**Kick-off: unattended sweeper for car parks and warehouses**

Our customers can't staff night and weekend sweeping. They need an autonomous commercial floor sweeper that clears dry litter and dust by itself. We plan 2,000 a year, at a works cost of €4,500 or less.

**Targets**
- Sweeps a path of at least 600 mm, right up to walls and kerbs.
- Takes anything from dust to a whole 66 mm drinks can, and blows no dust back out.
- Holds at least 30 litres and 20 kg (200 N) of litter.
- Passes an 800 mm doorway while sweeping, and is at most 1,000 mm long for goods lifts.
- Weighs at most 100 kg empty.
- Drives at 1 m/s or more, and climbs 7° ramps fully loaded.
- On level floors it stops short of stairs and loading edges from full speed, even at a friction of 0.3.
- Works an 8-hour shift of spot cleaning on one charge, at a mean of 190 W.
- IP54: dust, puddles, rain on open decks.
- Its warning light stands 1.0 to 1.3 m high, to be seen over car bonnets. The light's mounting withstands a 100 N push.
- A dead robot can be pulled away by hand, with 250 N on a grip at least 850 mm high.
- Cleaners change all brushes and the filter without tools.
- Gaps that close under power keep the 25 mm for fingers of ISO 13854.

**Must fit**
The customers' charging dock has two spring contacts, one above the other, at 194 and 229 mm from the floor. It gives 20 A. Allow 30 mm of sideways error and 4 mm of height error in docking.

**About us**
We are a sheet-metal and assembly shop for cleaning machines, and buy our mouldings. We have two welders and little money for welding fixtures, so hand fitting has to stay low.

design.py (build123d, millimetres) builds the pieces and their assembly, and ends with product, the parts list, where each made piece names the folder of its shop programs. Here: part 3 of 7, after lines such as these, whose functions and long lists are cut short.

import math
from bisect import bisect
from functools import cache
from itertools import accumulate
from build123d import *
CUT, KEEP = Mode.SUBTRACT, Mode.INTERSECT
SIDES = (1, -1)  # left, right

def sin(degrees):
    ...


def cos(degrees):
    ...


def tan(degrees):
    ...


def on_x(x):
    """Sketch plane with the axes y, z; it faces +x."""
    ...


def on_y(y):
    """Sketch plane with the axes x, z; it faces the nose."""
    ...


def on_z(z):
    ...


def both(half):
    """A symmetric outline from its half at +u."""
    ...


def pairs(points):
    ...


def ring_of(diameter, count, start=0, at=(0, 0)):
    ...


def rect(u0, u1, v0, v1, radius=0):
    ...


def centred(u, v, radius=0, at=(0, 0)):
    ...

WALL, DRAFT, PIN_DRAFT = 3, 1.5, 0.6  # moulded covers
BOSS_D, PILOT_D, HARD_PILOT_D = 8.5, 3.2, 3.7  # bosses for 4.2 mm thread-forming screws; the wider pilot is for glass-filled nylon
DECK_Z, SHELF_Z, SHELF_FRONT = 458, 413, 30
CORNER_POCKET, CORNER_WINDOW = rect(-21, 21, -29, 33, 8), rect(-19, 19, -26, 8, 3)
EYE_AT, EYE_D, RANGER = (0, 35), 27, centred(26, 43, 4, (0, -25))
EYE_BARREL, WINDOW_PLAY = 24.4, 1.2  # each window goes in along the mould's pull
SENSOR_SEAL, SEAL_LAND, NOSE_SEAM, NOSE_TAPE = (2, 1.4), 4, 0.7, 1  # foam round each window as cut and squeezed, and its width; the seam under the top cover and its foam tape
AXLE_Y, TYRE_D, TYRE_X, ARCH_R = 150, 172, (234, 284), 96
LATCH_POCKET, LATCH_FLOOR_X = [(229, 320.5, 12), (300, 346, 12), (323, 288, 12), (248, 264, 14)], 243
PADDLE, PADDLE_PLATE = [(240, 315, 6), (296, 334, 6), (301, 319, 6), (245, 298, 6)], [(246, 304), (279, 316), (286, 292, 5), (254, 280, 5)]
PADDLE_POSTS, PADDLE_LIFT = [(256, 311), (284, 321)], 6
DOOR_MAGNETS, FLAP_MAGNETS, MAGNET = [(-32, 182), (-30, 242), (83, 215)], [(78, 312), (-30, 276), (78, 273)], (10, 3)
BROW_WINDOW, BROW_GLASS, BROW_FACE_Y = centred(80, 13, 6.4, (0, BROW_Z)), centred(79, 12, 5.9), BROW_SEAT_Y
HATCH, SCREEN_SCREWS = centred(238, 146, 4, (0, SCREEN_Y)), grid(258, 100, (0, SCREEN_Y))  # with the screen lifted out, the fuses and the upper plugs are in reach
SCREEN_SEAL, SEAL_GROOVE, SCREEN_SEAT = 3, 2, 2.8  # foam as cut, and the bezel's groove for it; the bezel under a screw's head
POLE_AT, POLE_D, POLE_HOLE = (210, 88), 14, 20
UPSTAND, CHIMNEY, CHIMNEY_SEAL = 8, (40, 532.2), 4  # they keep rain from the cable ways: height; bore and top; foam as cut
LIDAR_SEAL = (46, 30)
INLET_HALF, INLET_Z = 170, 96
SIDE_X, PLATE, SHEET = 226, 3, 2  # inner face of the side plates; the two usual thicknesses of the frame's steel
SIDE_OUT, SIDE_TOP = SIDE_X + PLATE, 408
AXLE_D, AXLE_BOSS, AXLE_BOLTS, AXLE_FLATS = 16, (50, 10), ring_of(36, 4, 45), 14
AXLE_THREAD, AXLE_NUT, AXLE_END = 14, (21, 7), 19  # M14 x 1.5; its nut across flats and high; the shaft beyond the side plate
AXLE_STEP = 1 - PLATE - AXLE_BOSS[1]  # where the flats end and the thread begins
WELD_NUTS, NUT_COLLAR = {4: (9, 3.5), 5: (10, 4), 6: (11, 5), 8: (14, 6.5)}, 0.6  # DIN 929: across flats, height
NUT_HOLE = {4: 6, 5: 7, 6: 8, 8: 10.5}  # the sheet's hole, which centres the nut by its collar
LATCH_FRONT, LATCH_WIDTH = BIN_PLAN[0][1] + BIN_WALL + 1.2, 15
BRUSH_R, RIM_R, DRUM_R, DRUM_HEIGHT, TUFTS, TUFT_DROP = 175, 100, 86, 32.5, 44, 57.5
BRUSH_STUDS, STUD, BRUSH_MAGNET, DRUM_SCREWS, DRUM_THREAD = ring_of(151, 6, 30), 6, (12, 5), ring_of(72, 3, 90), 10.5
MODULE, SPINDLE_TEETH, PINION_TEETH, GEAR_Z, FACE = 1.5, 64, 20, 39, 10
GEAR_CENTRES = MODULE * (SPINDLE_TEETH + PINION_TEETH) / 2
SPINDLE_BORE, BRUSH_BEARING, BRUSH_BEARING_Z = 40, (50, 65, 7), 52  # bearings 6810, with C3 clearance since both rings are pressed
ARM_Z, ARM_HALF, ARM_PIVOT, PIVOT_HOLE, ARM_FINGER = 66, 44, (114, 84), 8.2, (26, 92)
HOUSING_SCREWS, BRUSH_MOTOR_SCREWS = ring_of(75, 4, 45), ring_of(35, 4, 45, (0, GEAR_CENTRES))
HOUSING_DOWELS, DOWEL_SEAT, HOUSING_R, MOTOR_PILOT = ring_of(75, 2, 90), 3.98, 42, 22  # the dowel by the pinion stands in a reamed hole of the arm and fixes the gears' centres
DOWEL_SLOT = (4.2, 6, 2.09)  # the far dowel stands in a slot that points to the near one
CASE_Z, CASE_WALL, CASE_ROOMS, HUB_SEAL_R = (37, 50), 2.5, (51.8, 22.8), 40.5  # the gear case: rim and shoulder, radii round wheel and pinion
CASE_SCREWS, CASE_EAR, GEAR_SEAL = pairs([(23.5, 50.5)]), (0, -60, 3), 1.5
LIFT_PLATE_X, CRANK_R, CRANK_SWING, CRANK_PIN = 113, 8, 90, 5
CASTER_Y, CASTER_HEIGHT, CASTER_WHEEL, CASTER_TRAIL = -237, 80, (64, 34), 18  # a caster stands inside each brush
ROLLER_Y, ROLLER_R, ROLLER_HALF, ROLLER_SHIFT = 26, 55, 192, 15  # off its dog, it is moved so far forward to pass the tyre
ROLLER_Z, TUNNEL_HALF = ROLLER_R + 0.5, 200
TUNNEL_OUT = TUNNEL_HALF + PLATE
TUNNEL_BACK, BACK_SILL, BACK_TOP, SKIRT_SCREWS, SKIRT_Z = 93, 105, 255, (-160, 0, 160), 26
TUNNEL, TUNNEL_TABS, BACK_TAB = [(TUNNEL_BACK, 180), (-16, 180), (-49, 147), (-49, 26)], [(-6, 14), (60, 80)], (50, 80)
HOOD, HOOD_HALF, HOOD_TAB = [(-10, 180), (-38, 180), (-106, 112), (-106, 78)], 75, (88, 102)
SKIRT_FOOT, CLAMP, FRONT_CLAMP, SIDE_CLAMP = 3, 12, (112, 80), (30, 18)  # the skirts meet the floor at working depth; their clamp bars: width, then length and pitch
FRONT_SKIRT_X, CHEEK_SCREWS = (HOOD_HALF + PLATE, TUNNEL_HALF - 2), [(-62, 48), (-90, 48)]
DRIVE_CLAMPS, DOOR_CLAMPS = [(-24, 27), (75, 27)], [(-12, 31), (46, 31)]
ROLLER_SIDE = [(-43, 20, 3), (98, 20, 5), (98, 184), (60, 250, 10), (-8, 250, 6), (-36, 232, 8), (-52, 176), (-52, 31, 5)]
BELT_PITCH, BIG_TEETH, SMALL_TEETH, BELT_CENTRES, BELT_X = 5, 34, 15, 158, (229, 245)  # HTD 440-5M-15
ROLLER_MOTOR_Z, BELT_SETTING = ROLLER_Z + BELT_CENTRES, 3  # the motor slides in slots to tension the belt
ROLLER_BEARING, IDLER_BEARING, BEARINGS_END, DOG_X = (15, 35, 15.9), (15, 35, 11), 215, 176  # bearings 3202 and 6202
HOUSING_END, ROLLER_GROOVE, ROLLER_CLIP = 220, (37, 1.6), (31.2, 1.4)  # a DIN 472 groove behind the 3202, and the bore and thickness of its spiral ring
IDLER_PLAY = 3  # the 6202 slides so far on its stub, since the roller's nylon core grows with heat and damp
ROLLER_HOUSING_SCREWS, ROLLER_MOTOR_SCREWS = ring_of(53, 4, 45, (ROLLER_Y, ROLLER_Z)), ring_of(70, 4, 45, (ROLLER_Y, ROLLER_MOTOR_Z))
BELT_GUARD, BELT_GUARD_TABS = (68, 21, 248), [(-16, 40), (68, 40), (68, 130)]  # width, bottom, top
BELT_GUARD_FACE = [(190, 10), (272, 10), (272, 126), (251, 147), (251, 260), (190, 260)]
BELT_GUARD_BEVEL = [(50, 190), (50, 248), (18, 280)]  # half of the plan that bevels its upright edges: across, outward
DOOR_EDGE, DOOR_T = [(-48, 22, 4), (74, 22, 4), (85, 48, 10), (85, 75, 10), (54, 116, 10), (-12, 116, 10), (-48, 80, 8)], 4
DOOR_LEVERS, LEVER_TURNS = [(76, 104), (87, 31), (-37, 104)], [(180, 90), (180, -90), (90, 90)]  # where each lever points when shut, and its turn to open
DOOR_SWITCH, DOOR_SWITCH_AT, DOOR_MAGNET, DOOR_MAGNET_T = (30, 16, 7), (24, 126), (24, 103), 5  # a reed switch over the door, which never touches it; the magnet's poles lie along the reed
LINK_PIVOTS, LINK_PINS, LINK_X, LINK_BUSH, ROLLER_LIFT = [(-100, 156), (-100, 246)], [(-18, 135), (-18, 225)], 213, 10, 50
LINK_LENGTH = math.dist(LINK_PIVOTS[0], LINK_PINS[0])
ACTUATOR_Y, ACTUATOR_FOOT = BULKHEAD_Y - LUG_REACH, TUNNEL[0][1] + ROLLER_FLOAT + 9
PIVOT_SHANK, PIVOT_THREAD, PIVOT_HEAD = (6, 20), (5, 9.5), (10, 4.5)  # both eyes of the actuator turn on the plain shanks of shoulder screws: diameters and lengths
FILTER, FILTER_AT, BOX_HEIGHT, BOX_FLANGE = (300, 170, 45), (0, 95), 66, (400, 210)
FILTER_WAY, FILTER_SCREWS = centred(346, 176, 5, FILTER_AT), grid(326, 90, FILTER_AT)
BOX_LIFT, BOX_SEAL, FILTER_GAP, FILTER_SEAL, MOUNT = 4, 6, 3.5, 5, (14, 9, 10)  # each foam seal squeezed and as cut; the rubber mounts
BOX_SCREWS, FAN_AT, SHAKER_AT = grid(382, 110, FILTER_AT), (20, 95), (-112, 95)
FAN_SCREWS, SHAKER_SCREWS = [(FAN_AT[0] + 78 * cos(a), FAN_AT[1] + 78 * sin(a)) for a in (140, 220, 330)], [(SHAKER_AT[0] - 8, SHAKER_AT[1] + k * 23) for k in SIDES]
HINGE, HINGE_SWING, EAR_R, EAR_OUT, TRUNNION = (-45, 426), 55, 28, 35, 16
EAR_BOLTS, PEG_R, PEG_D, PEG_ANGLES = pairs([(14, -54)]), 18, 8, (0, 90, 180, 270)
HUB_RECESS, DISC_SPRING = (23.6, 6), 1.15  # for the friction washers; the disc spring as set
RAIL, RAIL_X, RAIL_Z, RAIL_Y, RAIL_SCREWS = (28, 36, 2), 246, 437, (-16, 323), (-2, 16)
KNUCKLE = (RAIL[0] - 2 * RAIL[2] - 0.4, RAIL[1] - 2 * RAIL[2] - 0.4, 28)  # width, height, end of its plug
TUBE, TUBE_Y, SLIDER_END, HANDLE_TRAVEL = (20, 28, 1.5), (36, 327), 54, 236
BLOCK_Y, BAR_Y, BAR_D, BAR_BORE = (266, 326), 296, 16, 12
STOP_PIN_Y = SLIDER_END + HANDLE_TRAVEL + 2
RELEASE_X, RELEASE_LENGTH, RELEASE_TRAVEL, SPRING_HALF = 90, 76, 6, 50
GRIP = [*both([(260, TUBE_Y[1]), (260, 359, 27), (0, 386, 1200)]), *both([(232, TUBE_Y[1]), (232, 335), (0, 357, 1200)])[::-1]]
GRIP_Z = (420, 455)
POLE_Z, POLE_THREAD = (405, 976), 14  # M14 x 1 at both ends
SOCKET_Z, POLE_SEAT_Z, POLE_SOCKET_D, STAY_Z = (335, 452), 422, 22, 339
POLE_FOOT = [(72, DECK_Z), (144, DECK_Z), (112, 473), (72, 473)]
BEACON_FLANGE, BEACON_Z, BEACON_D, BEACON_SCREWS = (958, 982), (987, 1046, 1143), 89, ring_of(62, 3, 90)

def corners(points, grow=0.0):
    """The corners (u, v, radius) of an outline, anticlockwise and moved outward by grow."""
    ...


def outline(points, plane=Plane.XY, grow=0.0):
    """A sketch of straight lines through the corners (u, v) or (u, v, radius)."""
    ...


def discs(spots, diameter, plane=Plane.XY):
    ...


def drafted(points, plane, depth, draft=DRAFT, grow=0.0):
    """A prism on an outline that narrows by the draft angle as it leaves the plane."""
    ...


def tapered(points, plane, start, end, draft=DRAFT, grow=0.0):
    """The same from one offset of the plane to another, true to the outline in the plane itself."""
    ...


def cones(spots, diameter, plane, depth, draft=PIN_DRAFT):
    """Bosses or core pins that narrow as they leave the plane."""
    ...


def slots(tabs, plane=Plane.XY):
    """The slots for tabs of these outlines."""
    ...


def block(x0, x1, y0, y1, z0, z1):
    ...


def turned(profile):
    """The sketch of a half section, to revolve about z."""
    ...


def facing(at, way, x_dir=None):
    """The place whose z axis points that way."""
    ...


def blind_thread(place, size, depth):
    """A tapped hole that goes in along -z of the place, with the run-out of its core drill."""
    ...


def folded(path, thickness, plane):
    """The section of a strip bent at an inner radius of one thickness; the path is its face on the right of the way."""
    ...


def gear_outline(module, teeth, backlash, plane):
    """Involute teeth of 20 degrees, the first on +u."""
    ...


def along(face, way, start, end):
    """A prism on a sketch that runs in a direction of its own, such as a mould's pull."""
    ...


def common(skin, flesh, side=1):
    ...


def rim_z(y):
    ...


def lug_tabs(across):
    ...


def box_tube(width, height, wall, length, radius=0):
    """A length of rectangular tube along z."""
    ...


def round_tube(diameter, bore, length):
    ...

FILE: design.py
def make_camera_seal():
    return round_tube(EYE_BARREL + 2 * SEAL_LAND, EYE_BARREL, SENSOR_SEAL[0])


def make_ranger_seal():
    return foam_ring(corners(RANGER, -WINDOW_PLAY), SEAL_LAND, SENSOR_SEAL[0])


def make_corner_seal():
    return foam_ring(corners(CORNER_WINDOW, -WINDOW_PLAY), SEAL_LAND, SENSOR_SEAL[0])


def make_brow_seal():
    return foam_ring(BROW_GLASS, SEAL_LAND - 0.5, SENSOR_SEAL[0])


def make_lidar_seal():
    """It lies round the lead's hole, in a recess of the lidar's foot."""
    return round_tube(*LIDAR_SEAL, SENSOR_SEAL[0])


def make_screen_seal():
    return foam_ring(corners(HATCH, 0.5), 4, SCREEN_SEAL)


def make_chimney_seal():
    return round_tube(CHIMNEY[0] + 11, CHIMNEY[0] - 5, CHIMNEY_SEAL)


# ---------------------------------------------------------------- side brush heads; z is the brush's axis, 0 the top of its ring

def make_brush_drum():
    """Each socket holds a magnet, and under it a stud of the brush, by which it drives."""
    roof, socket = DRUM_HEIGHT - WALL, BRUSH_MAGNET[0] + 0.3
    with BuildPart() as drum:
        revolve(outline([(DRUM_R - WALL, 0), (DRUM_R, 0), (DRUM_R - 1, DRUM_HEIGHT, 5), (SPINDLE_BORE / 2 + 1, DRUM_HEIGHT), (SPINDLE_BORE / 2 + 1, roof), (DRUM_R - 0.92 - WALL, roof, 2)], Plane.XZ))
        add(cones(BRUSH_STUDS, 17.4, on_z(roof), -roof))
        add(cones(BRUSH_STUDS, socket, on_z(0), STUD + BRUSH_MAGNET[1]) + cones(BRUSH_STUDS, socket - 2, on_z(0), roof), mode=CUT)
        extrude(discs(DRUM_SCREWS, 4.5, on_z(roof)), WALL, mode=CUT)
    return drum.part


CLIP_Z = BRUSH_BEARING_Z + 2 * BRUSH_BEARING[2]
SPINDLE_TIP, PINION_TIP = (MODULE * (teeth + 2) / 2 for teeth in (SPINDLE_TEETH, PINION_TEETH))
SPINDLE = [(SPINDLE_BORE / 2, DRUM_HEIGHT, 0.5), (HUB_SEAL_R, DRUM_HEIGHT, 0.8), (HUB_SEAL_R, GEAR_Z), (SPINDLE_TIP, GEAR_Z), (SPINDLE_TIP, GEAR_Z + FACE), (26.5, GEAR_Z + FACE), (26.5, BRUSH_BEARING_Z), (25.005, BRUSH_BEARING_Z),
           (25.005, CLIP_Z), (23.5, CLIP_Z), (23.5, CLIP_Z + 2.15), (25.005, CLIP_Z + 2.15), (25.005, CLIP_Z + 7, 0.8), (SPINDLE_BORE / 2, CLIP_Z + 7, 0.5)]  # a DIN 471 groove, for a spiral ring without lugs


def make_brush_spindle():
    """A hollow spindle with the gear on it."""
    with BuildPart() as spindle:
        revolve(turned(SPINDLE))
        extrude(gear_outline(MODULE, SPINDLE_TEETH, 0.1, on_z(0)), 80, mode=KEEP)
        add([blind_thread(facing((*spot, DRUM_HEIGHT), (0, 0, -1)), 4, DRUM_THREAD) for spot in DRUM_SCREWS], mode=CUT)
    return spindle.part


PINION = [(4, 0, 0.3), (PINION_TIP, 0), (PINION_TIP, FACE), (10, FACE), (10, 22, 0.5), (4, 22, 0.3)]
PINION_SET_Z = 16


def make_brush_pinion():
    with BuildPart() as pinion:
        revolve(turned(PINION))
        extrude(gear_outline(MODULE, PINION_TEETH, 0.1, on_z(0)), 30, mode=KEEP)
        extrude(discs([(0, PINION_SET_Z)], 4, on_x(0)), 12, mode=CUT)
    return pinion.part


BRUSH_HOUSING = [(31, 50, 0.3), (HOUSING_R, 50, 0.5), (HOUSING_R, ARM_Z, 0.3), (BRUSH_BEARING[1] / 2 - 0.01, ARM_Z, 0.4), (BRUSH_BEARING[1] / 2 - 0.01, BRUSH_BEARING_Z), (31, BRUSH_BEARING_Z)]


def make_brush_housing():
    with BuildPart() as housing:
        revolve(turned(BRUSH_HOUSING))
        extrude(discs(HOUSING_SCREWS, 4) + discs(HOUSING_DOWELS, DOWEL_SEAT), ARM_Z, mode=CUT)
    return housing.part


def case_rooms(grow=0.0):
    """The rooms round the wheel, the bearings' housing and the pinion."""
    (rim, shoulder), (wheel, pinion) = CASE_Z, CASE_ROOMS
    return [*cones([(0, 0)], 2 * (wheel + grow), on_z(rim), shoulder + grow - rim), *cones([(0, 0)], 2 * (HOUSING_R + 0.5 + grow), on_z(rim), ARM_Z - rim),
            *cones([(0, GEAR_CENTRES)], 2 * (pinion + grow), on_z(rim), ARM_Z - rim), drafted(rect(-12, 12, 30, GEAR_CENTRES, 1), on_z(rim), ARM_Z - rim, PIN_DRAFT, grow)]


def case_holes():
    return cones(CASE_SCREWS, 4.9, on_z(CASE_Z[0]), ARM_Z - CASE_Z[0], 0.5) + cones([CASE_EAR], 4.5, on_z(CASE_Z[0]), CASE_EAR[2])


def make_gear_case():
    """Packed with grease, and clamped between the arm and its lid.."""
    rim = CASE_Z[0]
    with BuildPart() as case:
        add(case_rooms(CASE_WALL) + cones(CASE_SCREWS, 9.6, on_z(rim), ARM_Z - rim))
        add(drafted(rect(-6, 6, CASE_EAR[1] - 6, -45, 5), on_z(rim), CASE_EAR[2]))
        add(case_rooms() + case_holes(), mode=CUT)
    return case.part


def make_gear_lid():
    with BuildPart() as lid:
        for diameter, spots in ((2 * (CASE_ROOMS[0] + CASE_WALL), [(0, 0)]), (2 * (CASE_ROOMS[1] + CASE_WALL), [(0, GEAR_CENTRES)]), (14, [*CASE_SCREWS, CASE_EAR])):
            extrude(discs(spots, diameter), -PLATE)
        extrude(discs([(0, 0)], 2 * HUB_SEAL_R + 2) + discs([*CASE_SCREWS, CASE_EAR], 4), -PLATE, mode=CUT)
    return lid.part


def make_gear_seal():
    """A felt ring on the lid, which rubs on the spindle's hub."""
    return round_tube(2 * HUB_SEAL_R + 13, 2 * HUB_SEAL_R - 0.4, GEAR_SEAL)


def make_brush_arm():
    """A plate with two lugs; a lug's finger lies on the crank pin, so that the brush can ride up until the finger meets the frame's floor."""
    top, start, root, end = ARM_FINGER[1] + 13, ARM_FINGER[0] - 2 * CRANK_R, ARM_FINGER[0] + 7, ARM_PIVOT[0] + 11
    with BuildPart() as arm:
        extrude(folded([(-ARM_HALF, top), (-ARM_HALF, ARM_Z), (ARM_HALF, ARM_Z), (ARM_HALF, top)], PLATE, on_y(start)), start - end)
        extrude(outline(rect(0, root, ARM_Z - 5, ARM_FINGER[1], 3), on_x(0)), ARM_HALF, both=True, mode=CUT)
        extrude(outline(both([(ARM_HALF - 7, -45, 16), (ARM_HALF - 7, root)]), on_z(ARM_Z)), PLATE)
        for diameter, spots in ((62, [(0, 0)]), (MOTOR_PILOT, [(0, GEAR_CENTRES)]), (4, HOUSING_DOWELS[:1]), (4.5, HOUSING_SCREWS + BRUSH_MOTOR_SCREWS + CASE_SCREWS)):
            extrude(discs(spots, diameter, on_z(ARM_Z)), PLATE, mode=CUT)
        extrude(outline(centred(*DOWEL_SLOT, HOUSING_DOWELS[1]), on_z(ARM_Z)), PLATE, mode=CUT)
        extrude(discs([ARM_PIVOT], SLEEVE_D + 0.2, on_x(0)), ARM_HALF, both=True, mode=CUT)
    return arm.part


SLEEVE_D, SLEEVE_WALL, SLEEVE_SEAT, SLEEVE_LENGTH = 14, 2.5, (10, 11), SIDE_X - LIFT_PLATE_X - PLATE - 2.6


def reamed_tube(diameter, wall, seats, end):
    seat, bore, outer = seats[0] / 2, diameter / 2 - wall, diameter / 2
    step = (seat - bore) / tan(59)
    with BuildPart() as tube:
        revolve(turned([(seat, 0), (outer, 0), (outer, end), (seat, end), (seat, end - seats[1]), (bore, end - seats[1] - step), (bore, seats[1] + step), (seat, seats[1])]))
    return tube.part


def make_arm_sleeve():
    """Both ends are reamed for a plain bearing.."""
    return reamed_tube(SLEEVE_D, SLEEVE_WALL, SLEEVE_SEAT, SLEEVE_LENGTH)


PIN_GRIP, CLIP_GROOVE = SIDE_OUT - LIFT_PLATE_X + 0.8, 0.75  # grooves for DIN 6799 6
ARM_PIN = [(0, -3), (4, -3, 0.6), (4, -CLIP_GROOVE), (3, -CLIP_GROOVE), (3, 0), (4, 0), (4, PIN_GRIP), (3, PIN_GRIP), (3, PIN_GRIP + CLIP_GROOVE), (4, PIN_GRIP + CLIP_GROOVE), (4, PIN_GRIP + 3, 0.6), (0, PIN_GRIP + 3)]


def make_arm_pin():
    with BuildPart() as pin:
        revolve(turned(ARM_PIN))
    return pin.part


CRANK = [(3, 0, 0.3), (14, 0, 0.5), (14, 10, 0.5), (3, 10, 0.3)]


def make_lift_crank():
    with BuildPart() as crank:
        revolve(turned(CRANK))
        extrude(discs([(CRANK_R, 0)], CRANK_PIN), 10, mode=CUT)
        extrude(discs([(0, 5)], 4, on_x(0)), -15, mode=CUT)
    return crank.part

# ---------------------------------------------------------------- roller module

def tunnel_slots():
    roof = TUNNEL[0][1]
    return slots([*(rect(*tab, roof - SHEET, roof) for tab in TUNNEL_TABS), rect(TUNNEL_BACK, TUNNEL_BACK + 10, *BACK_TAB)], on_x(0))


def clamp_screws(clamps, bar=SIDE_CLAMP):
    return [(u + side * bar[1] / 2, v) for u, v in clamps for side in SIDES]


def make_drive_side():
    holes = {NUT_HOLE[6]: LINK_PINS, 3: BELT_GUARD_TABS, 4.5: ROLLER_HOUSING_SCREWS + clamp_screws(DRIVE_CLAMPS), 43.2: [(ROLLER_Y, ROLLER_Z)]}
    long_holes = {5.5: ROLLER_MOTOR_SCREWS, 50.3: [(ROLLER_Y, ROLLER_MOTOR_Z)]}
    with BuildPart() as side:
        extrude(outline(ROLLER_SIDE, on_x(0)), PLATE)
        for diameter, spots in holes.items():
            extrude(discs(spots, diameter, on_x(0)), PLATE, mode=CUT)
        extrude(tunnel_slots(), PLATE, mode=CUT)
        for width, spots in long_holes.items():
            extrude([outline(centred(width, width + BELT_SETTING, width / 2 - 0.01, spot), on_x(0)) for spot in spots], PLATE, mode=CUT)
    return side.part


ARCH = rect(ROLLER_Y - ROLLER_SHIFT - ROLLER_Z, ROLLER_Y + ROLLER_Z, 0, 2 * ROLLER_Z, ROLLER_Z - 0.01)


def door_switch_screws():
    return clamp_screws([DOOR_SWITCH_AT])


def make_idler_side():
    """The roller is drawn off its dog, moved forward in the long arch, and drawn out past the tyre."""
    with BuildPart() as side:
        extrude(outline(ROLLER_SIDE, on_x(0)), PLATE)
        extrude([outline(ARCH, on_x(0)), *tunnel_slots()], PLATE, mode=CUT)
        for diameter, spots in ((NUT_HOLE[6], LINK_PINS), (NUT_HOLE[5], DOOR_LEVERS), (3, door_switch_screws())):
            extrude(discs(spots, diameter, on_x(0)), PLATE, mode=CUT)
    return side.part


FRONT_CLAMPS, FLAP_CLAMP = pairs([(sum(FRONT_SKIRT_X) / 2, TUNNEL[-1][1] + CLAMP / 2)]), (0, HOOD[-1][1] + CLAMP / 2)


def make_tunnel():
    """The roller carries the litter up behind its front wall and under its roof into the bin; the hood stands in the gap between its two legs."""
    with BuildPart() as tunnel:
        extrude(folded(TUNNEL, SHEET, on_x(0)), TUNNEL_HALF, both=True)
        add(block(-FRONT_SKIRT_X[0], FRONT_SKIRT_X[0], -60, HOOD[0][0], 0, 200), mode=CUT)
        extrude([outline(rect(-TUNNEL_OUT, TUNNEL_OUT, *tab), on_z(TUNNEL[0][1])) for tab in TUNNEL_TABS], -SHEET)
        extrude(slots(lug_tabs(ACTUATOR_Y), on_z(TUNNEL[0][1])), -SHEET, mode=CUT)
        extrude(discs(clamp_screws(FRONT_CLAMPS, FRONT_CLAMP), 4.5, on_y(TUNNEL[-1][0])), -SHEET, mode=CUT)
    return tunnel.part


def make_litter_hood():
    with BuildPart() as hood:
        extrude(folded(HOOD, SHEET, on_x(0)), HOOD_HALF, both=True)
        extrude(outline(rect(-FRONT_SKIRT_X[0], FRONT_SKIRT_X[0], *HOOD_TAB), on_y(HOOD[-1][0])), -SHEET)
        extrude(discs(clamp_screws([FLAP_CLAMP], FRONT_CLAMP), 4.5, on_y(HOOD[-1][0])), -SHEET, mode=CUT)
    return hood.part


def make_hood_cheek():
    """Its lower front corner stays over the bristles of the side brush."""
    front, (back, foot), knee = HOOD[-1][0], TUNNEL[-1], TUNNEL[2][1]
    with BuildPart() as cheek:
        extrude(outline([HOOD[0], (*HOOD[1], 4), (*HOOD[2], 4), (front, 46, 3), (-82, foot, 3), (back + SHEET, foot), (back + SHEET, knee - 1), (HOOD[0][0], HOOD[0][1] - 7)], on_x(0)), PLATE)
        extrude(slots([rect(front - 5, front + SHEET, *HOOD_TAB)], on_x(0)) + discs(CHEEK_SCREWS, 4, on_x(0)), PLATE, mode=CUT)
    return cheek.part


def strip(low, high, thickness, hole):
    """A strip across the tunnel, with the skirt's screws at height 0."""
    with BuildPart() as piece:
        extrude(outline(rect(2 - TUNNEL_HALF, TUNNEL_HALF - 2, low, high)), thickness)
        extrude(discs([(x, 0) for x in SKIRT_SCREWS], hole), thickness, mode=CUT)
    return piece.part


def make_tunnel_back():
    """A flat face for the throat seal, with the way to the bin in it."""
    roof, face = TUNNEL[0][1], on_y(TUNNEL_BACK)
    with BuildPart() as back:
        extrude(outline(both([(TUNNEL_HALF, ROLLER_SIDE[0][1]), (TUNNEL_HALF, roof + 4), (INLET_HALF + 18, roof + 20), (INLET_HALF + 18, BACK_TOP, 5)]), face), -SHEET)
        extrude(outline(rect(-TUNNEL_OUT, TUNNEL_OUT, *BACK_TAB), face), -SHEET)
        extrude([outline(rect(2 - INLET_HALF, INLET_HALF - 2, BACK_SILL, roof - SHEET, 8), face), *discs([(x, SKIRT_Z) for x in SKIRT_SCREWS], NUT_HOLE[4], face)], -SHEET, mode=CUT)
    return back.part


def fingered(edge, slits):
    """Rubber that hangs from a clamp bar at height 0 and is slit into fingers."""
    with BuildPart() as rubber:
        extrude(outline(edge), SHEET)
        extrude([outline(rect(x - 1, x + 1, -100, -CLAMP / 2 - 3, 0.9)) for x in slits] + discs(clamp_screws([(0, 0)], FRONT_CLAMP), 5), SHEET, mode=CUT)
    return rubber.part


def make_litter_flap():
    """Its fingers give way to large litter, and close behind it; the side brushes sweep in under its corners."""
    foot, half = SKIRT_FOOT - FLAP_CLAMP[1], HOOD_HALF - 1
    return fingered(both([(38, foot), (half, foot + 42), (half, CLAMP / 2)]), (-18, 18))


def make_front_skirt():
    """It is too short to reach the roller."""
    half = (FRONT_SKIRT_X[1] - FRONT_SKIRT_X[0]) / 2
    return fingered(rect(-half, half, SKIRT_FOOT - FRONT_CLAMPS[0][1], CLAMP / 2), (-20, 20))


def side_skirt(edge, screws, *gaps):
    with BuildPart() as rubber:
        extrude(outline(edge, on_x(0)), PLATE)
        extrude([*discs(screws, 4.5, on_x(0)), *gaps], PLATE, mode=CUT)
    return rubber.part


def make_cheek_skirt():
    front, back, top = HOOD[-1][0], TUNNEL[-1][0] - 0.3, CHEEK_SCREWS[0][1] + 7
    return side_skirt([(back, SKIRT_FOOT), (back, top), (front, top), (front, 46), (-80, 26), (-66, SKIRT_FOOT)], CHEEK_SCREWS)


def make_drive_skirt():
    front, back, top = TUNNEL[-1][0] + 2 * SHEET + 0.5, TUNNEL_BACK - 0.5, DRIVE_CLAMPS[0][1] + CLAMP / 2 + 1
    return side_skirt([(front, SKIRT_FOOT), (back, SKIRT_FOOT), (back, top), (ROLLER_Y + 26, top), (ROLLER_Y + 14, 23), (ROLLER_Y - 14, 23), (ROLLER_Y - 26, top), (front, top)], clamp_screws(DRIVE_CLAMPS))


def make_door_skirt():
    """It stands in the arch and under the idler side, and comes off with the door."""
    sill, top = ROLLER_SIDE[0][1] - 0.5, DOOR_CLAMPS[0][1] + CLAMP / 2 + 1
    (front, back), (start, end) = (-38, TUNNEL_BACK - 0.5), (DOOR_CLAMPS[0][0] - SIDE_CLAMP[0] / 2 - 1, DOOR_CLAMPS[1][0] + SIDE_CLAMP[0] / 2 + 1)
    return side_skirt([(front, SKIRT_FOOT), (back, SKIRT_FOOT), (back, sill), (end, sill), (end, top), (start, top), (start, sill), (front, sill)], clamp_screws(DOOR_CLAMPS))


def clamp_bar(bar):
    with BuildPart() as steel:
        extrude(outline(centred(bar[0], CLAMP, 2)), PLATE)
        extrude(discs(clamp_screws([(0, 0)], bar), 4), PLATE, mode=CUT)
    return steel.part


def make_front_clamp():
    return clamp_bar(FRONT_CLAMP)


def make_side_clamp():
    return clamp_bar(SIDE_CLAMP)


def make_rear_skirt():
    return strip(1 - SKIRT_Z, CLAMP / 2, SHEET, 5)


def make_skirt_strip():
    return strip(-CLAMP / 2, CLAMP / 2, SHEET, 4.5)


def make_link():
    with BuildPart() as link:
        extrude(outline(rect(-9.5, LINK_LENGTH + 9.5, -9.5, 9.5, 9.49)), PLATE)
        extrude(discs([(0, 0), (LINK_LENGTH, 0)], LINK_BUSH + 0.2), PLATE, mode=CUT)
    return link.part


def make_torsion_tube():
    return round_tube(16, 12, 2 * LINK_X)


LINK_PLAY = 1  # along its bush, which takes up the scatter of the welded frame's width
BUSH_COLLAR = LINK_X - TUNNEL_OUT - LINK_PLAY / 2
BUSH = [(3.2, 0), (7, 0), (7, BUSH_COLLAR), (LINK_BUSH / 2, BUSH_COLLAR), (LINK_BUSH / 2, BUSH_COLLAR + PLATE + LINK_PLAY), (3.2, BUSH_COLLAR + PLATE + LINK_PLAY)]


def make_link_bush():
    with BuildPart() as bush:
        revolve(turned(BUSH))
    return bush.part


ROLLER_BEARING_X = BEARINGS_END - ROLLER_BEARING[2]
ROLLER_HOUSING = [(15.5, TUNNEL_HALF - 6, 0.3), (31, TUNNEL_HALF - 6, 0.5), (31, TUNNEL_HALF, 0.3), (21.5, TUNNEL_HALF), (21.5, HOUSING_END, 0.8), (17.49, HOUSING_END, 0.5),
                  (17.49, BEARINGS_END + ROLLER_GROOVE[1]), (ROLLER_GROOVE[0] / 2, BEARINGS_END + ROLLER_GROOVE[1]), (ROLLER_GROOVE[0] / 2, BEARINGS_END), (17.49, BEARINGS_END), (17.49, ROLLER_BEARING_X), (15.5, ROLLER_BEARING_X)]
ROLLER_SHAFT = [(0, DOG_X - 12), (9.9, DOG_X - 12, 1.5), (9.9, ROLLER_BEARING_X), (7.505, ROLLER_BEARING_X), (7.505, BEARINGS_END), (5.99, BEARINGS_END), (5.99, BELT_X[1], 0.5), (0, BELT_X[1])]


def make_roller_housing():
    with BuildPart() as housing:
        revolve(turned(ROLLER_HOUSING))
        extrude(discs([(y - ROLLER_Y, z - ROLLER_Z) for y, z in ROLLER_HOUSING_SCREWS], 4), TUNNEL_HALF, mode=CUT)
    return housing.part


def make_roller_shaft():
    with BuildPart() as shaft:
        revolve(turned(ROLLER_SHAFT))
        extrude(discs([(0, DOG_X)], 6, on_x(0)), 12, both=True, mode=CUT)  # the dog pin
        add(Solid.revolve(turned([(0, 0), (1.3, 0), (1.3, -2.5), (0, -2.5 - 1.3 * tan(31))]), 360, Axis.Z).moved(facing((5.99, 0, PULLEY_SET_X), (1, 0, 0))), mode=CUT)  # the point of the pulley's screw
    return shaft.part


def guard_body(depth):
    width, low, high = BELT_GUARD
    with BuildPart() as guard:
        add(tapered(rect(ROLLER_Y - width / 2, ROLLER_Y + width / 2, low, high, 7), on_x(TUNNEL_OUT), -3, 80, 1, -depth))
        extrude(outline(BELT_GUARD_FACE, on_y(ROLLER_Y), -depth), 50, both=True, mode=KEEP)
        extrude(outline([(x, ROLLER_Y + y) for y, x in both(BELT_GUARD_BEVEL)], on_z(0), -depth), high + 10, mode=KEEP)
        add(drafted(centred(40, 70, 4, (ROLLER_Y, 76)), on_x(BELT_GUARD_FACE[1][0]), -3 - depth, 35, depth * 1.2), mode=CUT)
    return guard.part


@cache
def belt_guard_mould():
    with BuildPart() as skin:
        add(guard_body(0))
        for y, z in BELT_GUARD_TABS:
            add(drafted(centred(22, 15, 5, (y + math.copysign(4, ROLLER_Y - y), z)), on_x(TUNNEL_OUT - 1), WALL + 1))
    with BuildPart() as flesh:
        add(block(TUNNEL_OUT, 290, -40, 100, 0, 270))
        add(guard_body(2.2), mode=CUT)
        extrude(discs(BELT_GUARD_TABS, 3.4, on_x(TUNNEL_OUT)), 4, mode=CUT)
    return skin.part, flesh.part


def make_belt_guard():
    return common(*belt_guard_mould())


def make_roller_door():
    """A plate with a spigot for the arch, a rib, a ledge for the fingers and a seat for the switch's magnet; z points out to the right, y up, and 0 lies on the roller's axis."""
    seen = lambda points: [(ROLLER_Y - y, z - ROLLER_Z, *radius) for y, z, *radius in points]
    low, top = DOOR_EDGE[0][1], DOOR_EDGE[4][1]
    with BuildPart() as door:
        add(drafted(seen(DOOR_EDGE), Plane.XY, DOOR_T))
        add([drafted(seen(rect(0, 44, top - 3.5, top - 0.02, 1)), Plane.XY, 10, PIN_DRAFT), drafted(seen(rect(42.2, 45, low + 6, top - 2, 1)), Plane.XY, DOOR_T + 2.5)])
        with BuildSketch():
            add(outline(seen(ARCH), grow=-0.2))
            add(outline(seen(ARCH), grow=-2.7), mode=CUT)
            add(outline(seen(rect(-60, 90, low + 4, top))), mode=KEEP)
        extrude(amount=-PLATE)
        add(cones(seen([DOOR_MAGNET]), MAGNET[0] + 5, on_z(DOOR_T), MAGNET[1]))
        add(cones(seen([DOOR_MAGNET]), MAGNET[0] + 0.2, on_z(DOOR_T + MAGNET[1]), -MAGNET[1], 1), mode=CUT)
        extrude(discs([(0, 0)], 8.5) + discs(seen(clamp_screws(DOOR_CLAMPS)), 4.5), DOOR_T, mode=CUT)
    return door.part


IDLER_SEAT = TUNNEL_OUT - ROLLER_HALF + 1
STUB_SHOULDER, STUB_END = IDLER_SEAT - IDLER_PLAY, IDLER_SEAT + IDLER_BEARING[2] + 1
IDLER_STUB = [(4, 0), (9.5, 0, 0.5), (9.5, STUB_SHOULDER), (7.49, STUB_SHOULDER), (7.49, STUB_END, 1), (0, STUB_END), (0, 19 + 3.4 * tan(31)), (3.4, 19), (3.4, 15), (4, 15)]  # M8


def make_idler_stub():
    with BuildPart() as stub:
        revolve(turned(IDLER_STUB))
    return stub.part


# ---------------------------------------------------------------- filter box and bin latch

def box_rooms(grow):
    """The room of the filter, and the room above the ledge that it seals against."""
    return [drafted(centred(FILTER[0] + 3, FILTER[1] + 3, 4, FILTER_AT), Plane.XY, FILTER[2] + FILTER_GAP + grow, grow=grow),
            drafted(centred(FILTER[0] - 20, FILTER[1] - 20, 6, FILTER_AT), Plane.XY, BOX_HEIGHT - WALL + grow, grow=grow)]


def make_filter_box():
    """It floats on foam and four rubber mounts, so that the shaker moves it with the filter. The filter comes out downward once the bin is out.."""
    roof = BOX_HEIGHT - WALL
    with BuildPart() as lid:
        extrude(outline(centred(*BOX_FLANGE, 12, FILTER_AT)), WALL)
        add(box_rooms(WALL) + cones(FILTER_SCREWS, 11.5, Plane.XY, 14))
        add(box_rooms(0) + cones(FILTER_SCREWS, 5.6, Plane.XY, 11, 0.5), mode=CUT)
        add(cones(FAN_SCREWS + SHAKER_SCREWS, BOSS_D, on_z(roof), -12))
        add(cones(FAN_SCREWS + SHAKER_SCREWS, HARD_PILOT_D + 0.1, on_z(roof - 12), 16, 0.5), mode=CUT)
        extrude(discs(BOX_SCREWS, MOUNT[1]) + discs([FAN_AT], 64), BOX_HEIGHT, mode=CUT)
    return lid.part


def foam_ring(plan, width, thickness):
    with BuildPart() as ring:
        extrude(outline(plan, grow=width), thickness)
        extrude(outline(plan), thickness, mode=CUT)
    return ring.part


def make_box_seal():
    return foam_ring(corners(FILTER_WAY, 1), 8, BOX_SEAL)


def make_filter_seal():
    return foam_ring(centred(FILTER[0] - 20, FILTER[1] - 20, 3), 10, FILTER_SEAL)


def make_filter_strap():
    """It presses an end of the filter's frame against the seal; 0 lies between its two screws."""
    x, y = FILTER_SCREWS[0][0], FILTER_SCREWS[0][1] - FILTER_AT[1]
    with BuildPart() as strap:
        extrude(outline(rect(FILTER[0] / 2 - 12 - x, 7, -y - 15, y + 15, 4)), -SHEET)
        extrude(discs([(0, side * y) for side in SIDES], 4.5), -SHEET, mode=CUT)
    return strap.part


BOLT_X = SIDE_X - 0.3


def make_latch_bolt():
    """Its nose drops behind the front wall of the bin, which lifts it by the slope on its way in."""
    front, back = LATCH_FRONT, LATCH_FRONT + LATCH_WIDTH
    tip = rim_z(front) - 4.5
    (y0, z0), (y1, z1) = PADDLE_POSTS
    with BuildPart() as bolt:
        extrude(outline([(front, tip), (front + 3, tip), (back, tip + 8.5), (back, tip + 26, 8), (y1 + 12, z1 - 14, 6), (y1 + 12, z1 + 11, 6), (y0 - 12, z0 + 9, 6), (front, tip + 40, 10)], on_x(0)), -PLATE)
        extrude(discs(PADDLE_POSTS, 4.5, on_x(0)), -PLATE, mode=CUT)
    return bolt.part


def make_latch_paddle():
    back, depth, wall = LATCH_FLOOR_X + 0.3, 20, 2.2
    with BuildPart() as paddle:
        add(drafted(PADDLE, on_x(back), depth, 2))
        fillet(paddle.faces().sort_by(Axis.X)[-1].edges(), 3.5)
        add(drafted(PADDLE_PLATE, on_x(back), WALL))
        add(drafted(PADDLE, on_x(back), depth - wall - 0.6, 2, -wall), mode=CUT)
        add(cones(PADDLE_POSTS, BOSS_D - 0.4, on_x(BOLT_X), back + depth - 1 - BOLT_X, -0.5))
        add(cones(PADDLE_POSTS, PILOT_D + 0.2, on_x(BOLT_X), back + depth - wall - BOLT_X, 0.5), mode=CUT)
    return paddle.part


# ---------------------------------------------------------------- handle and beacon

EAR_FOOT, EAR_WALL = -33, 5
HUB_HALF = KNUCKLE[0] / 2 - HUB_RECESS[1]
THRUST_X, TRUNNION_END = RAIL_X - SIDE_OUT + HUB_HALF + 1, RAIL_X - SIDE_OUT - HUB_HALF - 0.5
EAR_FACE = [(4, -64), (4, EAR_FOOT - 1, 1), (EAR_OUT, EAR_FOOT, 1)]


def ear_dimple():
    return cones([(0, 0)], 4, on_x(EAR_OUT), -0.8, 30)


def ear_blank():
    """A cranked bracket with two gussets, a trunnion and four stop pegs; x points outward from the side plate, and 0 lies on the hinge."""
    inner = EAR_OUT - EAR_WALL
    section = [(0, -63.9), *EAR_FACE, (EAR_OUT, 40), (inner, 40), (inner, EAR_FOOT + 4.5, 1), (0, EAR_FOOT + 3.5, 2)]
    slope = along(outline([(3, -62), (5, -62), (27, EAR_FOOT - 4), (27, EAR_FOOT + 2), (3, EAR_FOOT + 2)], on_y(0)), (0, 1, 0), -40, 40)
    gussets = [drafted(rect(side * 24.7 - 2.3, side * 24.7 + 2.3, -70, 0), on_x(3), 26, 1) & slope for side in SIDES]
    with BuildPart() as ear:
        extrude(outline(section, on_y(0)), 40, both=True)
        add(tapered([(-EAR_R, -70), (EAR_R, -70), (EAR_R, EAR_R, EAR_R - 0.01), (-EAR_R, EAR_R, EAR_R - 0.01)], on_x(inner), -inner - 1, EAR_WALL + 1, -1), mode=KEEP)
        add(gussets + cones([(0, 0)], HUB_RECESS[0] - 0.8, on_x(inner), THRUST_X - inner, 1) + cones([(0, 0)], TRUNNION, on_x(THRUST_X), TRUNNION_END - THRUST_X, 0.5))
        add(cones([(PEG_R * cos(angle), PEG_R * sin(angle)) for angle in PEG_ANGLES], PEG_D, on_x(inner), -6, 1.5))
        add(cones([(0, 0)], 6.4, on_x(TRUNNION_END), 19, 1.5) + cones(EAR_BOLTS, 9.2, on_x(0), 4, 1.5) + ear_dimple(), mode=CUT)
    return ear.part


def make_handle_ear():
    with BuildPart() as ear:
        add(ear_blank())
        add(blind_thread(facing((TRUNNION_END, 0, 0), (-1, 0, 0)), 8, 16.5), mode=CUT)
    return ear.part


def knuckle_outline():
    radius, end, middle = RAIL_Z - HINGE[1] + KNUCKLE[1] / 2, KNUCKLE[2] - HINGE[0], RAIL_Z - HINGE[1]
    return [(-radius, -radius, radius - 0.01), (16, -radius, 20), (27, middle - KNUCKLE[1] / 2, 6), (end, middle - KNUCKLE[1] / 2, 2), (end, radius, 2), (-radius, radius, radius - 0.01)]


def arc_slot(start, end, width, z):
    with BuildSketch() as slot:
        SlotArc(Edge.make_circle(PEG_R, start_angle=start, end_angle=end), width)
    return on_z(z) * slot.face().outer_wire()


def knuckle_blank():
    """As cast: parted in the middle, and cored from both sides."""
    half, top = KNUCKLE[0] / 2, RAIL_Z - HINGE[1] + KNUCKLE[1] / 2
    with BuildPart() as knuckle:
        for side in SIDES:
            add(drafted(knuckle_outline(), on_z(half), side * half, 1))
        for side in SIDES:
            add(cones([(0, 0)], TRUNNION + 1, on_z(half), side * half, -1), mode=CUT)
            add(cones([(0, 0)], HUB_RECESS[0], on_z(half + side * HUB_HALF), side * HUB_RECESS[1], -1), mode=CUT)
            for end in PEG_ANGLES:
                add(Solid.make_loft([arc_slot(end - HINGE_SWING, end, PEG_D + grow, z) for grow, z in ((0, half), (0.5, half + side * half))], ruled=True), mode=CUT)
            low, high = top - KNUCKLE[1] + 3.3, top - 3.3
            for window in ([(25.5, low + 1, 1), (40, low, 1), (40, high, 1), (10.5, high, 0.6), (24, 11)], rect(46, 58, low, high, 1), rect(64, 69.7, low, high, 1)):
                add(drafted(window, on_z(half), side * half, -1), mode=CUT)
    return knuckle.part


def knuckle_screws():
    return [(y - HINGE[0], RAIL_Z - HINGE[1] + KNUCKLE[1] / 2, KNUCKLE[0] / 2) for y in RAIL_SCREWS]


def make_handle_knuckle():
    """It turns on the ear's trunnion, whose pegs run in curved slots, and is plugged into a rail; z runs along the hinge."""
    with BuildPart() as knuckle:
        add(knuckle_blank())
        extrude(discs([(0, 0)], TRUNNION + 2), KNUCKLE[0], mode=CUT)
        add([blind_thread(facing(spot, (0, 1, 0)), 4, 10) for spot in knuckle_screws()], mode=CUT)
    return knuckle.part


def rail(side):
    """Along z; y is up, and x points to the robot's right."""
    with BuildPart() as tube:
        add(box_tube(*RAIL, RAIL_Y[1] - RAIL_Y[0], 2))
        extrude(discs([(0, y - RAIL_Y[0]) for y in RAIL_SCREWS], 4.5, on_y(0)), -RAIL[1], mode=CUT)
        extrude(discs([(0, BAR_Y - RAIL_Y[0])], 6.5, on_x(0)), side * RAIL[0], mode=CUT)
        extrude(discs([(0, STOP_PIN_Y - RAIL_Y[0])], 4, on_x(0)), -side * RAIL[0], mode=CUT)
    return tube.part


def make_left_rail():
    return rail(1)


def make_right_rail():
    return rail(-1)


def make_handle_tube():
    """The latch rod enters one hole with the handle in, the other with it out."""
    with BuildPart() as tube:
        add(box_tube(*TUBE, TUBE_Y[1] - TUBE_Y[0], 1.5))
        extrude(discs([(0, BAR_Y - TUBE_Y[0] - out) for out in (0, HANDLE_TRAVEL)], 6.5, on_x(0)), TUBE[0], mode=CUT)
    return tube.part


def make_tube_slider():
    """A cap on the tube's inner end that slides in the rail.."""
    length = SLIDER_END - TUBE_Y[0]
    with BuildPart() as slider:
        add(drafted(centred(*KNUCKLE[:2], 1), on_z(length), -length - 2, 0.5))
        add(drafted(centred(*TUBE[:2], 1.2), on_z(0), length, -0.5, 0.03), mode=CUT)
    return slider.part


@cache
def block_sides():
    """The sleeve on a rail's end, its bores and the socket of the cross bar; z runs along the rail from the bar, x points inward."""
    front, back, step = BLOCK_Y[0] - BAR_Y, BLOCK_Y[1] - BAR_Y, RAIL_Y[1] - BAR_Y
    outside = [drafted(centred(RAIL[0] + 7, RAIL[1] + 7, 5), Plane.XY, end, 0.6) for end in (front, back)] + cones([(0, 0)], BAR_D + 7, on_x(0), 32)
    bores = drafted(centred(*RAIL[:2], 2), on_z(step), front - step, -0.5, 0.1), drafted(centred(*TUBE[:2], 1.5), on_z(step), back - step, -0.5, 0.2)
    return outside, bores, cones([(0, 0)], BAR_D + 0.1, on_x(10), 60, -0.5)[0].cut(bores[0])


def block_blank():
    outside, bores, socket = block_sides()
    with BuildPart() as sleeve:
        add(outside)
        add([*bores, socket], mode=CUT)
    return sleeve.part


def make_handle_block():
    with BuildPart() as sleeve:
        add(block_blank())
        extrude(discs([(0, STOP_PIN_Y - BAR_Y)], 4.5, on_x(-10)), -10, mode=CUT)
    return sleeve.part


BAR_HALF = RAIL_X - RAIL[0] / 2 - 0.3


def make_cross_bar():
    with BuildPart() as bar:
        add(round_tube(BAR_D, BAR_BORE, 2 * BAR_HALF))
        extrude(discs([(0, BAR_HALF + side * (RELEASE_X - RELEASE_TRAVEL / 2)) for side in SIDES], RELEASE_TRAVEL + 4, on_x(0)), BAR_D, both=True, mode=CUT)
    return bar.part


ROD_D, ROD_END = 11.5, RAIL_X - TUBE[0] / 2 + 3
LATCH_ROD = [(0, SPRING_HALF), (ROD_D / 2, SPRING_HALF, 0.5), (ROD_D / 2, BAR_HALF - 0.5, 0.5), (3, BAR_HALF - 0.5), (3, ROD_END, 0.8), (0, ROD_END)]


def make_latch_rod():
    with BuildPart() as rod:
        revolve(turned(LATCH_ROD))
        extrude(discs([(0, RELEASE_X)], 4, on_x(0)), 8, both=True, mode=CUT)
    return rod.part


def make_latch_spring():
    return round_tube(11, 9, 2 * SPRING_HALF)


RELEASE_HOOD = [(-10.5, 2.5), (10.5, 2.5), (10.5, 19.2, 1), (24, 19.2, 0.8), (24, 22, 0.8), (-10.5, 22, 5)]


def release_blank():
    """A sleeve with a finger ledge, pinned to a latch rod; z runs along the bar, x to the rear."""
    with BuildPart() as sleeve:
        add([drafted(RELEASE_HOOD, Plane.XY, side * RELEASE_LENGTH / 2, PIN_DRAFT) for side in SIDES])
        add([drafted(rect(-7.7, 7.7, 0, 19.2, 2), Plane.XY, side * 60, -PIN_DRAFT) for side in SIDES], mode=CUT)
        add([cones([(0, 0)], BAR_D + 6.6, Plane.XY, side * RELEASE_LENGTH / 2)[0] for side in SIDES])
        add([cones([(0, 0)], BAR_D + 0.4, Plane.XY, side * 60, -0.5)[0] for side in SIDES], mode=CUT)
    return sleeve.part


def make_handle_release():
    with BuildPart() as sleeve:
        add(release_blank())
        extrude(discs([(0, 0)], 4, on_x(0)), 15, both=True, mode=CUT)
    return sleeve.part


@cache
def grip_mould():
    low, high = GRIP_Z
    plugs = [centred(TUBE[0] - 2 * TUBE[2] - 0.9, 36, 1, (side * RAIL_X, TUBE_Y[1] - 6)) for side in SIDES]
    top, bottom = (RAIL_Z + way * (TUBE[1] / 2 - TUBE[2] - 0.05) for way in SIDES)
    with BuildPart() as skin:
        add(Solid.make_loft([outline(GRIP, on_z(z), grow).outer_wire() for z, grow in ((low - 2, 0), (high - 7, -0.5), (high - 2, -2.2), (high, -5.5))], ruled=True))
        add([drafted(plug, on_z(top), low - 2 - top, -0.8) for plug in plugs])
    with BuildPart() as flesh:
        add(block(-280, 280, 290, 400, low, 470))
        add(Solid.make_loft([outline(GRIP, on_z(z), grow).outer_wire() for z, grow in ((low - 2, -WALL), (high - 7.5, -WALL - 0.5), (high - WALL, -6))], ruled=True), mode=CUT)
        add([block(-280, 280, 290, TUBE_Y[1], low, bottom), *(drafted(centred(11, 20, 1, (side * RAIL_X, TUBE_Y[1] - 10.5)), on_z(low), top - WALL - low, 1) for side in SIDES)], mode=CUT)
    return skin.part, flesh.part


def make_handle_grip():
    return common(*grip_mould())

# A plain seat takes the pole's bending; the thread under it only holds the pole in.
POLE_SOCKET = [(5, SOCKET_Z[0]), (POLE_SOCKET_D / 2, SOCKET_Z[0], 1), (POLE_SOCKET_D / 2, SOCKET_Z[1], 0.5), (7.1, SOCKET_Z[1]), (7.1, POLE_SEAT_Z), (POLE_THREAD / 2, POLE_SEAT_Z - 0.1),
               (POLE_THREAD / 2, POLE_Z[0] - 2), (6.5, POLE_Z[0] - 2), (6.5, POLE_Z[0] - 6), (5, POLE_Z[0] - 6 - 1.5 * tan(31))]
FLANGE = [(POLE_THREAD / 2, BEACON_FLANGE[0]), (10, BEACON_FLANGE[0], 0.5), (10, BEACON_FLANGE[0] + 6), (24, BEACON_FLANGE[1] - 4), (42, BEACON_FLANGE[1] - 4, 0.5), (42, BEACON_FLANGE[1], 0.5), (POLE_THREAD / 2, BEACON_FLANGE[1])]


def make_pole_socket():
    with BuildPart() as socket:
        revolve(turned(POLE_SOCKET))
    return socket.part


def make_pole():
    return round_tube(POLE_D, POLE_D - 4, POLE_Z[1] - POLE_Z[0])


def make_beacon_flange():
    with BuildPart() as flange:
        revolve(turned(FLANGE))
        extrude(discs(BEACON_SCREWS, 4.5, on_z(BEACON_FLANGE[1])), -5, mode=CUT)
    return flange.part


def foot_body(depth):
    with BuildPart() as foot:
        add(drafted(rect(POLE_AT[0] - 17, POLE_AT[0] + 15, POLE_FOOT[0][0], POLE_FOOT[1][0] + 4, 3), on_z(DECK_Z), 20, 2, -depth))
        extrude(outline([(60, 440), (POLE_FOOT[1][0] + 6, 440), (POLE_FOOT[1][0] + 6, DECK_Z + 1), POLE_FOOT[2], (60, POLE_FOOT[3][1])], on_x(180), -depth), 60, mode=KEEP)
    return foot.part


def make_pole_foot():
    with BuildPart() as foot:
        add(foot_body(0))
        add(foot_body(2.2), mode=CUT)
        extrude(discs([POLE_AT], POLE_D + 0.3, on_z(DECK_Z)), 20, mode=CUT)
    return foot.part


# ---------------------------------------------------------------- bought parts, modelled to their outside
# The short screws that hold the drives, the battery, the tray and the cases on it are bought with a nylon locking patch, as are the thumb screws and the axles' nuts.
# Other screws in metal, the casters' stems and the pole go in with thread-locking compound; the levers do not.

def round_part(profile):
    with BuildPart() as part:
        revolve(turned(profile))
    return part.part


@cache
def button_screw(size, length):
    """ISO 7380."""
    head, height = {3: 5.7, 4: 7.6, 5: 9.5, 6: 10.5, 8: 14}[size] / 2, 0.55 * size
    with BuildPart() as screw:
        revolve(turned([(0, -length), (size / 2, -length, 0.1 * size), (size / 2, 0), (head, 0), (head, 0.15 * height), (0.88 * head, 0.45 * height), (0.45 * head, height), (0, height)]))
        extrude(outline(ring_of(0.68 * size, 6), on_z(height)), -0.6 * height, mode=CUT)
    return screw.part


def make_shoulder_screw():
    """ISO 7379; its nut tightens on the shoulder and leaves the eyes free."""
    (shank, grip), (size, length), (head, height) = PIVOT_SHANK, PIVOT_THREAD, PIVOT_HEAD
    with BuildPart() as screw:
        revolve(turned([(0, -grip - length), (size / 2, -grip - length, 0.5), (size / 2, -grip), (shank / 2, -grip), (shank / 2, 0), (head / 2, 0), (head / 2, height, 0.4), (0, height)]))
        extrude(outline(ring_of(3 / cos(30), 6), on_z(height)), -2.5, mode=CUT)
    return screw.part


@cache
def tapping_screw(length, size=4.2):
    return round_part([(0, -length), (0.1 * size, -length), (size / 2, 0.8 * size - length), (size / 2, 0), (0.95 * size, 0), (0.95 * size, 0.45 * size), (0.62 * size, 0.82 * size), (0, 0.82 * size)])


@cache
def set_screw(size, length):
    return round_part([(0, -length), (size / 2, -length, 0.1 * size), (size / 2, 0), (0, 0)])


def dowel(size, length):
    return round_part([(0, 0), (size / 2, 0, 0.4), (size / 2, length, 0.4), (0, length)])


def spring_pin(size, length):
    """ISO 8752 as it sits in its hole, with the slit toward +y."""
    outside, inside = size / 2 + 0.02, 0.3 * size
    with BuildPart() as pin:
        revolve(turned([(inside, 0), (outside, 0, 0.6), (outside, length, 0.6), (inside, length)]))
        add(block(-0.3, 0.3, 0, size, 0, length), mode=CUT)
    return pin.part


def magnet(diameter, height):
    return round_part([(0, 0), (diameter / 2, 0, 0.15), (diameter / 2, height, 0.15), (0, height)])


def insert():
    """Brass, M4."""
    return round_part([(2, 0), (2.81, 0), (2.74, 8.2), (2, 8.2)])


def hexagon_post(flats, bore, length):
    with BuildPart() as post:
        extrude(outline(ring_of(flats / cos(30), 6)), length)
        extrude(discs([(0, 0)], bore), length, mode=CUT)
    return post.part


def weld_nut(size):
    flats, height = WELD_NUTS[size]
    with BuildPart() as nut:
        add(hexagon_post(flats, size, height))
        add(round_tube(NUT_HOLE[size] - 0.1, size, NUT_COLLAR).moved(Pos(0, 0, -NUT_COLLAR)))
    return nut.part


def grommet(hole, wall, bore=None):
    """It stands in a sheet from z = 0 to the wall's thickness."""
    radius, inside = hole / 2, (bore or hole - 3) / 2
    return round_part([(inside, -1.5), (radius + 2, -1.5), (radius + 2, 0), (radius, 0), (radius, wall), (radius + 2, wall), (radius + 2, wall + 1.5), (inside, wall + 1.5)])


def edge_trim(way):
    with BuildPart() as trim:
        extrude(outline(way, on_z(-1), 2), PLATE + 2)
        extrude(outline(way, grow=3).cut(outline(way)), PLATE, mode=CUT)
        extrude(outline(way, on_z(-1), -1), PLATE + 2, mode=CUT)
    return trim.part


def make_box_mount():
    outside, neck, height = MOUNT[0] / 2, MOUNT[1] / 2, MOUNT[2]
    return round_part([(2.1, 0), (outside, 0), (outside, BOX_LIFT), (neck, BOX_LIFT), (neck, BOX_LIFT + WALL), (outside, BOX_LIFT + WALL), (outside, height, 0.8), (2.1, height)])


def clip(bore, outside, thickness, gap):
    with BuildPart() as ring:
        add(round_tube(outside, bore, thickness))
        add(block(0, outside, -gap / 2, gap / 2, 0, thickness), mode=CUT)
    return ring.part


def inner_ring(bore, outside, width):
    return round_tube(bore + 0.32 * (outside - bore), bore, width)


def outer_ring(bore, outside, width):
    """With its balls and seals."""
    inside, lip = (bore + 0.32 * (outside - bore)) / 2 + 0.05, (outside - 0.32 * (outside - bore)) / 2
    return round_part([(inside, 0.3), (lip, 0.3), (lip, 0), (outside / 2, 0, 0.3), (outside / 2, width, 0.3), (lip, width), (lip, width - 0.3), (inside, width - 0.3)])


# The hub motor: z points outward from the side plate.
TYRE_Z, HUB_R, HUB_BEARING, HUB_BEARING_Z, CAP_SCREWS = [x - SIDE_OUT for x in TYRE_X], 62, (17, 35, 10), (8, 45), ring_of(114, 6)


def make_hub_stator():
    """The fixed shaft with its two flats and its thread, the brake and the wound core."""
    end = -PLATE - AXLE_END
    with BuildPart() as stator:
        revolve(turned([(4, end), (AXLE_THREAD / 2, end, 0.8), (AXLE_THREAD / 2, AXLE_STEP), (AXLE_D / 2 - 0.01, AXLE_STEP, 0.5), (AXLE_D / 2 - 0.01, 0), (11, 0), (11, 8), (8.5, 8), (8.5, 18), (11, 18), (11, 20), (24, 20), (24, 12), (40, 12), (40, 43), (11, 43), (11, 45), (8.5, 45), (8.5, 55), (0, 55), (0, 25), (4, 25)]))
        with BuildSketch(on_z(20)):
            with PolarLocations(45, 27):
                Rectangle(12, 8)
        extrude(amount=23)
        add([block(-8, 8, side * (AXLE_FLATS / 2 + 0.01), side * AXLE_D, end, 1 - PLATE) for side in SIDES], mode=CUT)
    return stator.part


def make_hub_rotor():
    low, high = TYRE_Z
    with BuildPart() as rotor:
        revolve(turned([(11.2, low), (HUB_R, low), (HUB_R, high), (53, high), (53, 43), (51.8, 43), (51.8, 20), (53, 20), (53, low + 4), (21, low + 4), (21, 18), (17.5, 18), (17.5, 8), (14.5, 8), (14.5, 7), (11.2, 7)]))
        extrude(discs(CAP_SCREWS, 4, on_z(high)), -10, mode=CUT)
    return rotor.part


def make_hub_cap():
    low = TYRE_Z[1]
    with BuildPart() as cap:
        revolve(outline([(0, low + 10), (14.5, low + 10), (14.5, low), (17.5, low), (17.5, 45), (21, 45), (21, low + 10), (42, low + 10), (52, low), (63.5, low), (63.5, low + 2.5, 1), (53, low + 4.5, 8), (44, low + 14, 9), (0, low + 14)], Plane.XZ))
        extrude(discs(CAP_SCREWS, 4.4, on_z(low)), 3, mode=CUT)
        extrude(discs(CAP_SCREWS, 8, on_z(low + 2)), 12, mode=CUT)
    return cap.part


def make_tyre():
    with BuildPart() as tyre:
        revolve(outline([(HUB_R, TYRE_Z[0]), (TYRE_D / 2, TYRE_Z[0], 6), (TYRE_D / 2, TYRE_Z[1], 6), (HUB_R, TYRE_Z[1])], Plane.XZ))
    return tyre.part


def make_caster_stem():
    """A spanner reaches its hexagon under the drum while the brush arm is lifted."""
    top = CASTER_HEIGHT
    with BuildPart() as stem:
        revolve(turned([(0, top - 14), (12, top - 14), (12, top - 11.6), (7, top - 11.6), (7, top - 7.4), (19, top - 7.4), (19, top - 4), (6, top - 4), (6, top + 20, 1), (0, top + 20)]))
        extrude(outline(ring_of(22 / cos(30), 6), on_z(top)), -4)
    return stem.part


def make_caster_fork():
    top, half, axle = CASTER_HEIGHT - 7.5, CASTER_WHEEL[1] / 2 + 1, (CASTER_TRAIL, CASTER_WHEEL[0] / 2)
    with BuildPart() as fork:
        extrude(outline([(-20, top), (-20, top - 14), (axle[0] - 7, axle[1] - 9, 7), (axle[0] + 10, axle[1] - 9, 7), (24, top)], on_x(0)), half + 2.5, both=True)
        add(block(-half, half, -40, 50, 0, top - 4), mode=CUT)
        extrude(discs([(0, 0)], 14.2), 90, mode=CUT)
        extrude(discs([axle], 8, on_x(0)), half + 4, both=True)
    return fork.part


def make_caster_wheel():
    radius, half = CASTER_WHEEL[0] / 2, CASTER_WHEEL[1] / 2
    with BuildPart() as wheel:
        revolve(outline([(4.05, -half - 0.8), (9, -half - 0.8), (9, 3 - half), (22, 3 - half), (22, -half), (radius, -half, 5), (radius, half, 5), (22, half), (22, half - 3), (9, half - 3), (9, half + 0.8), (4.05, half + 0.8)], Plane.XZ))
    return wheel.part


def make_side_brush():
    """Half a ring with its tufts and the holes for three steel studs: it is pulled off its magnets and taken out sideways, round the caster."""
    bristles = []
    for angle in (360 * (k + 0.5) / TUFTS for k in range(TUFTS // 2)):
        for fan in (-1, 0, 1):
            root, tip = (Vector(r * cos(a), r * sin(a), z) for r, a, z in ((93, angle + 1.95 * fan, -4.5), (BRUSH_R - 2, angle + 2.5 * fan, -TUFT_DROP)))
            bristles.append(Solid.make_cone(1.45, 3.65, (tip - root).length, Plane(root, z_dir=tip - root)))
    with BuildPart() as brush:
        revolve(turned([(66, -9), (RIM_R - 3, -9), (RIM_R, -5), (RIM_R, -3), (DRUM_R + 2, 4), (DRUM_R + 0.2, 4), (DRUM_R + 0.2, 0), (66, 0)]))
        split(bisect_by=on_y(0.15), keep=Keep.BOTTOM)
        add(bristles)
        extrude(discs(BRUSH_STUDS[:3], BRUSH_MAGNET[0] - 0.1), -STUD, mode=CUT)
    return brush.part


def make_brush_motor():
    with BuildPart() as motor:
        revolve(turned([(4.05, -2), (MOTOR_PILOT / 2 - 0.01, -2, 0.3), (MOTOR_PILOT / 2 - 0.01, 0), (21, 0), (21, 42), (20.5, 42), (20.5, 44), (21, 44), (21, 100, 2), (0, 100), (0, 20.1), (4.05, 20.1)]))
        extrude(discs(ring_of(35, 4, 45), 4), 8, mode=CUT)
    return motor.part


def flat_shaft(size, low, high, flat_from, flat_to, way=1):
    with BuildPart() as shaft:
        revolve(turned([(0, low), (size / 2 - 0.005, low, 0.4), (size / 2 - 0.005, high, 0.4), (0, high)]))
        add(block(way * (size / 2 - 0.5), way * size, -size, size, flat_from, flat_to), mode=CUT)
    return shaft.part
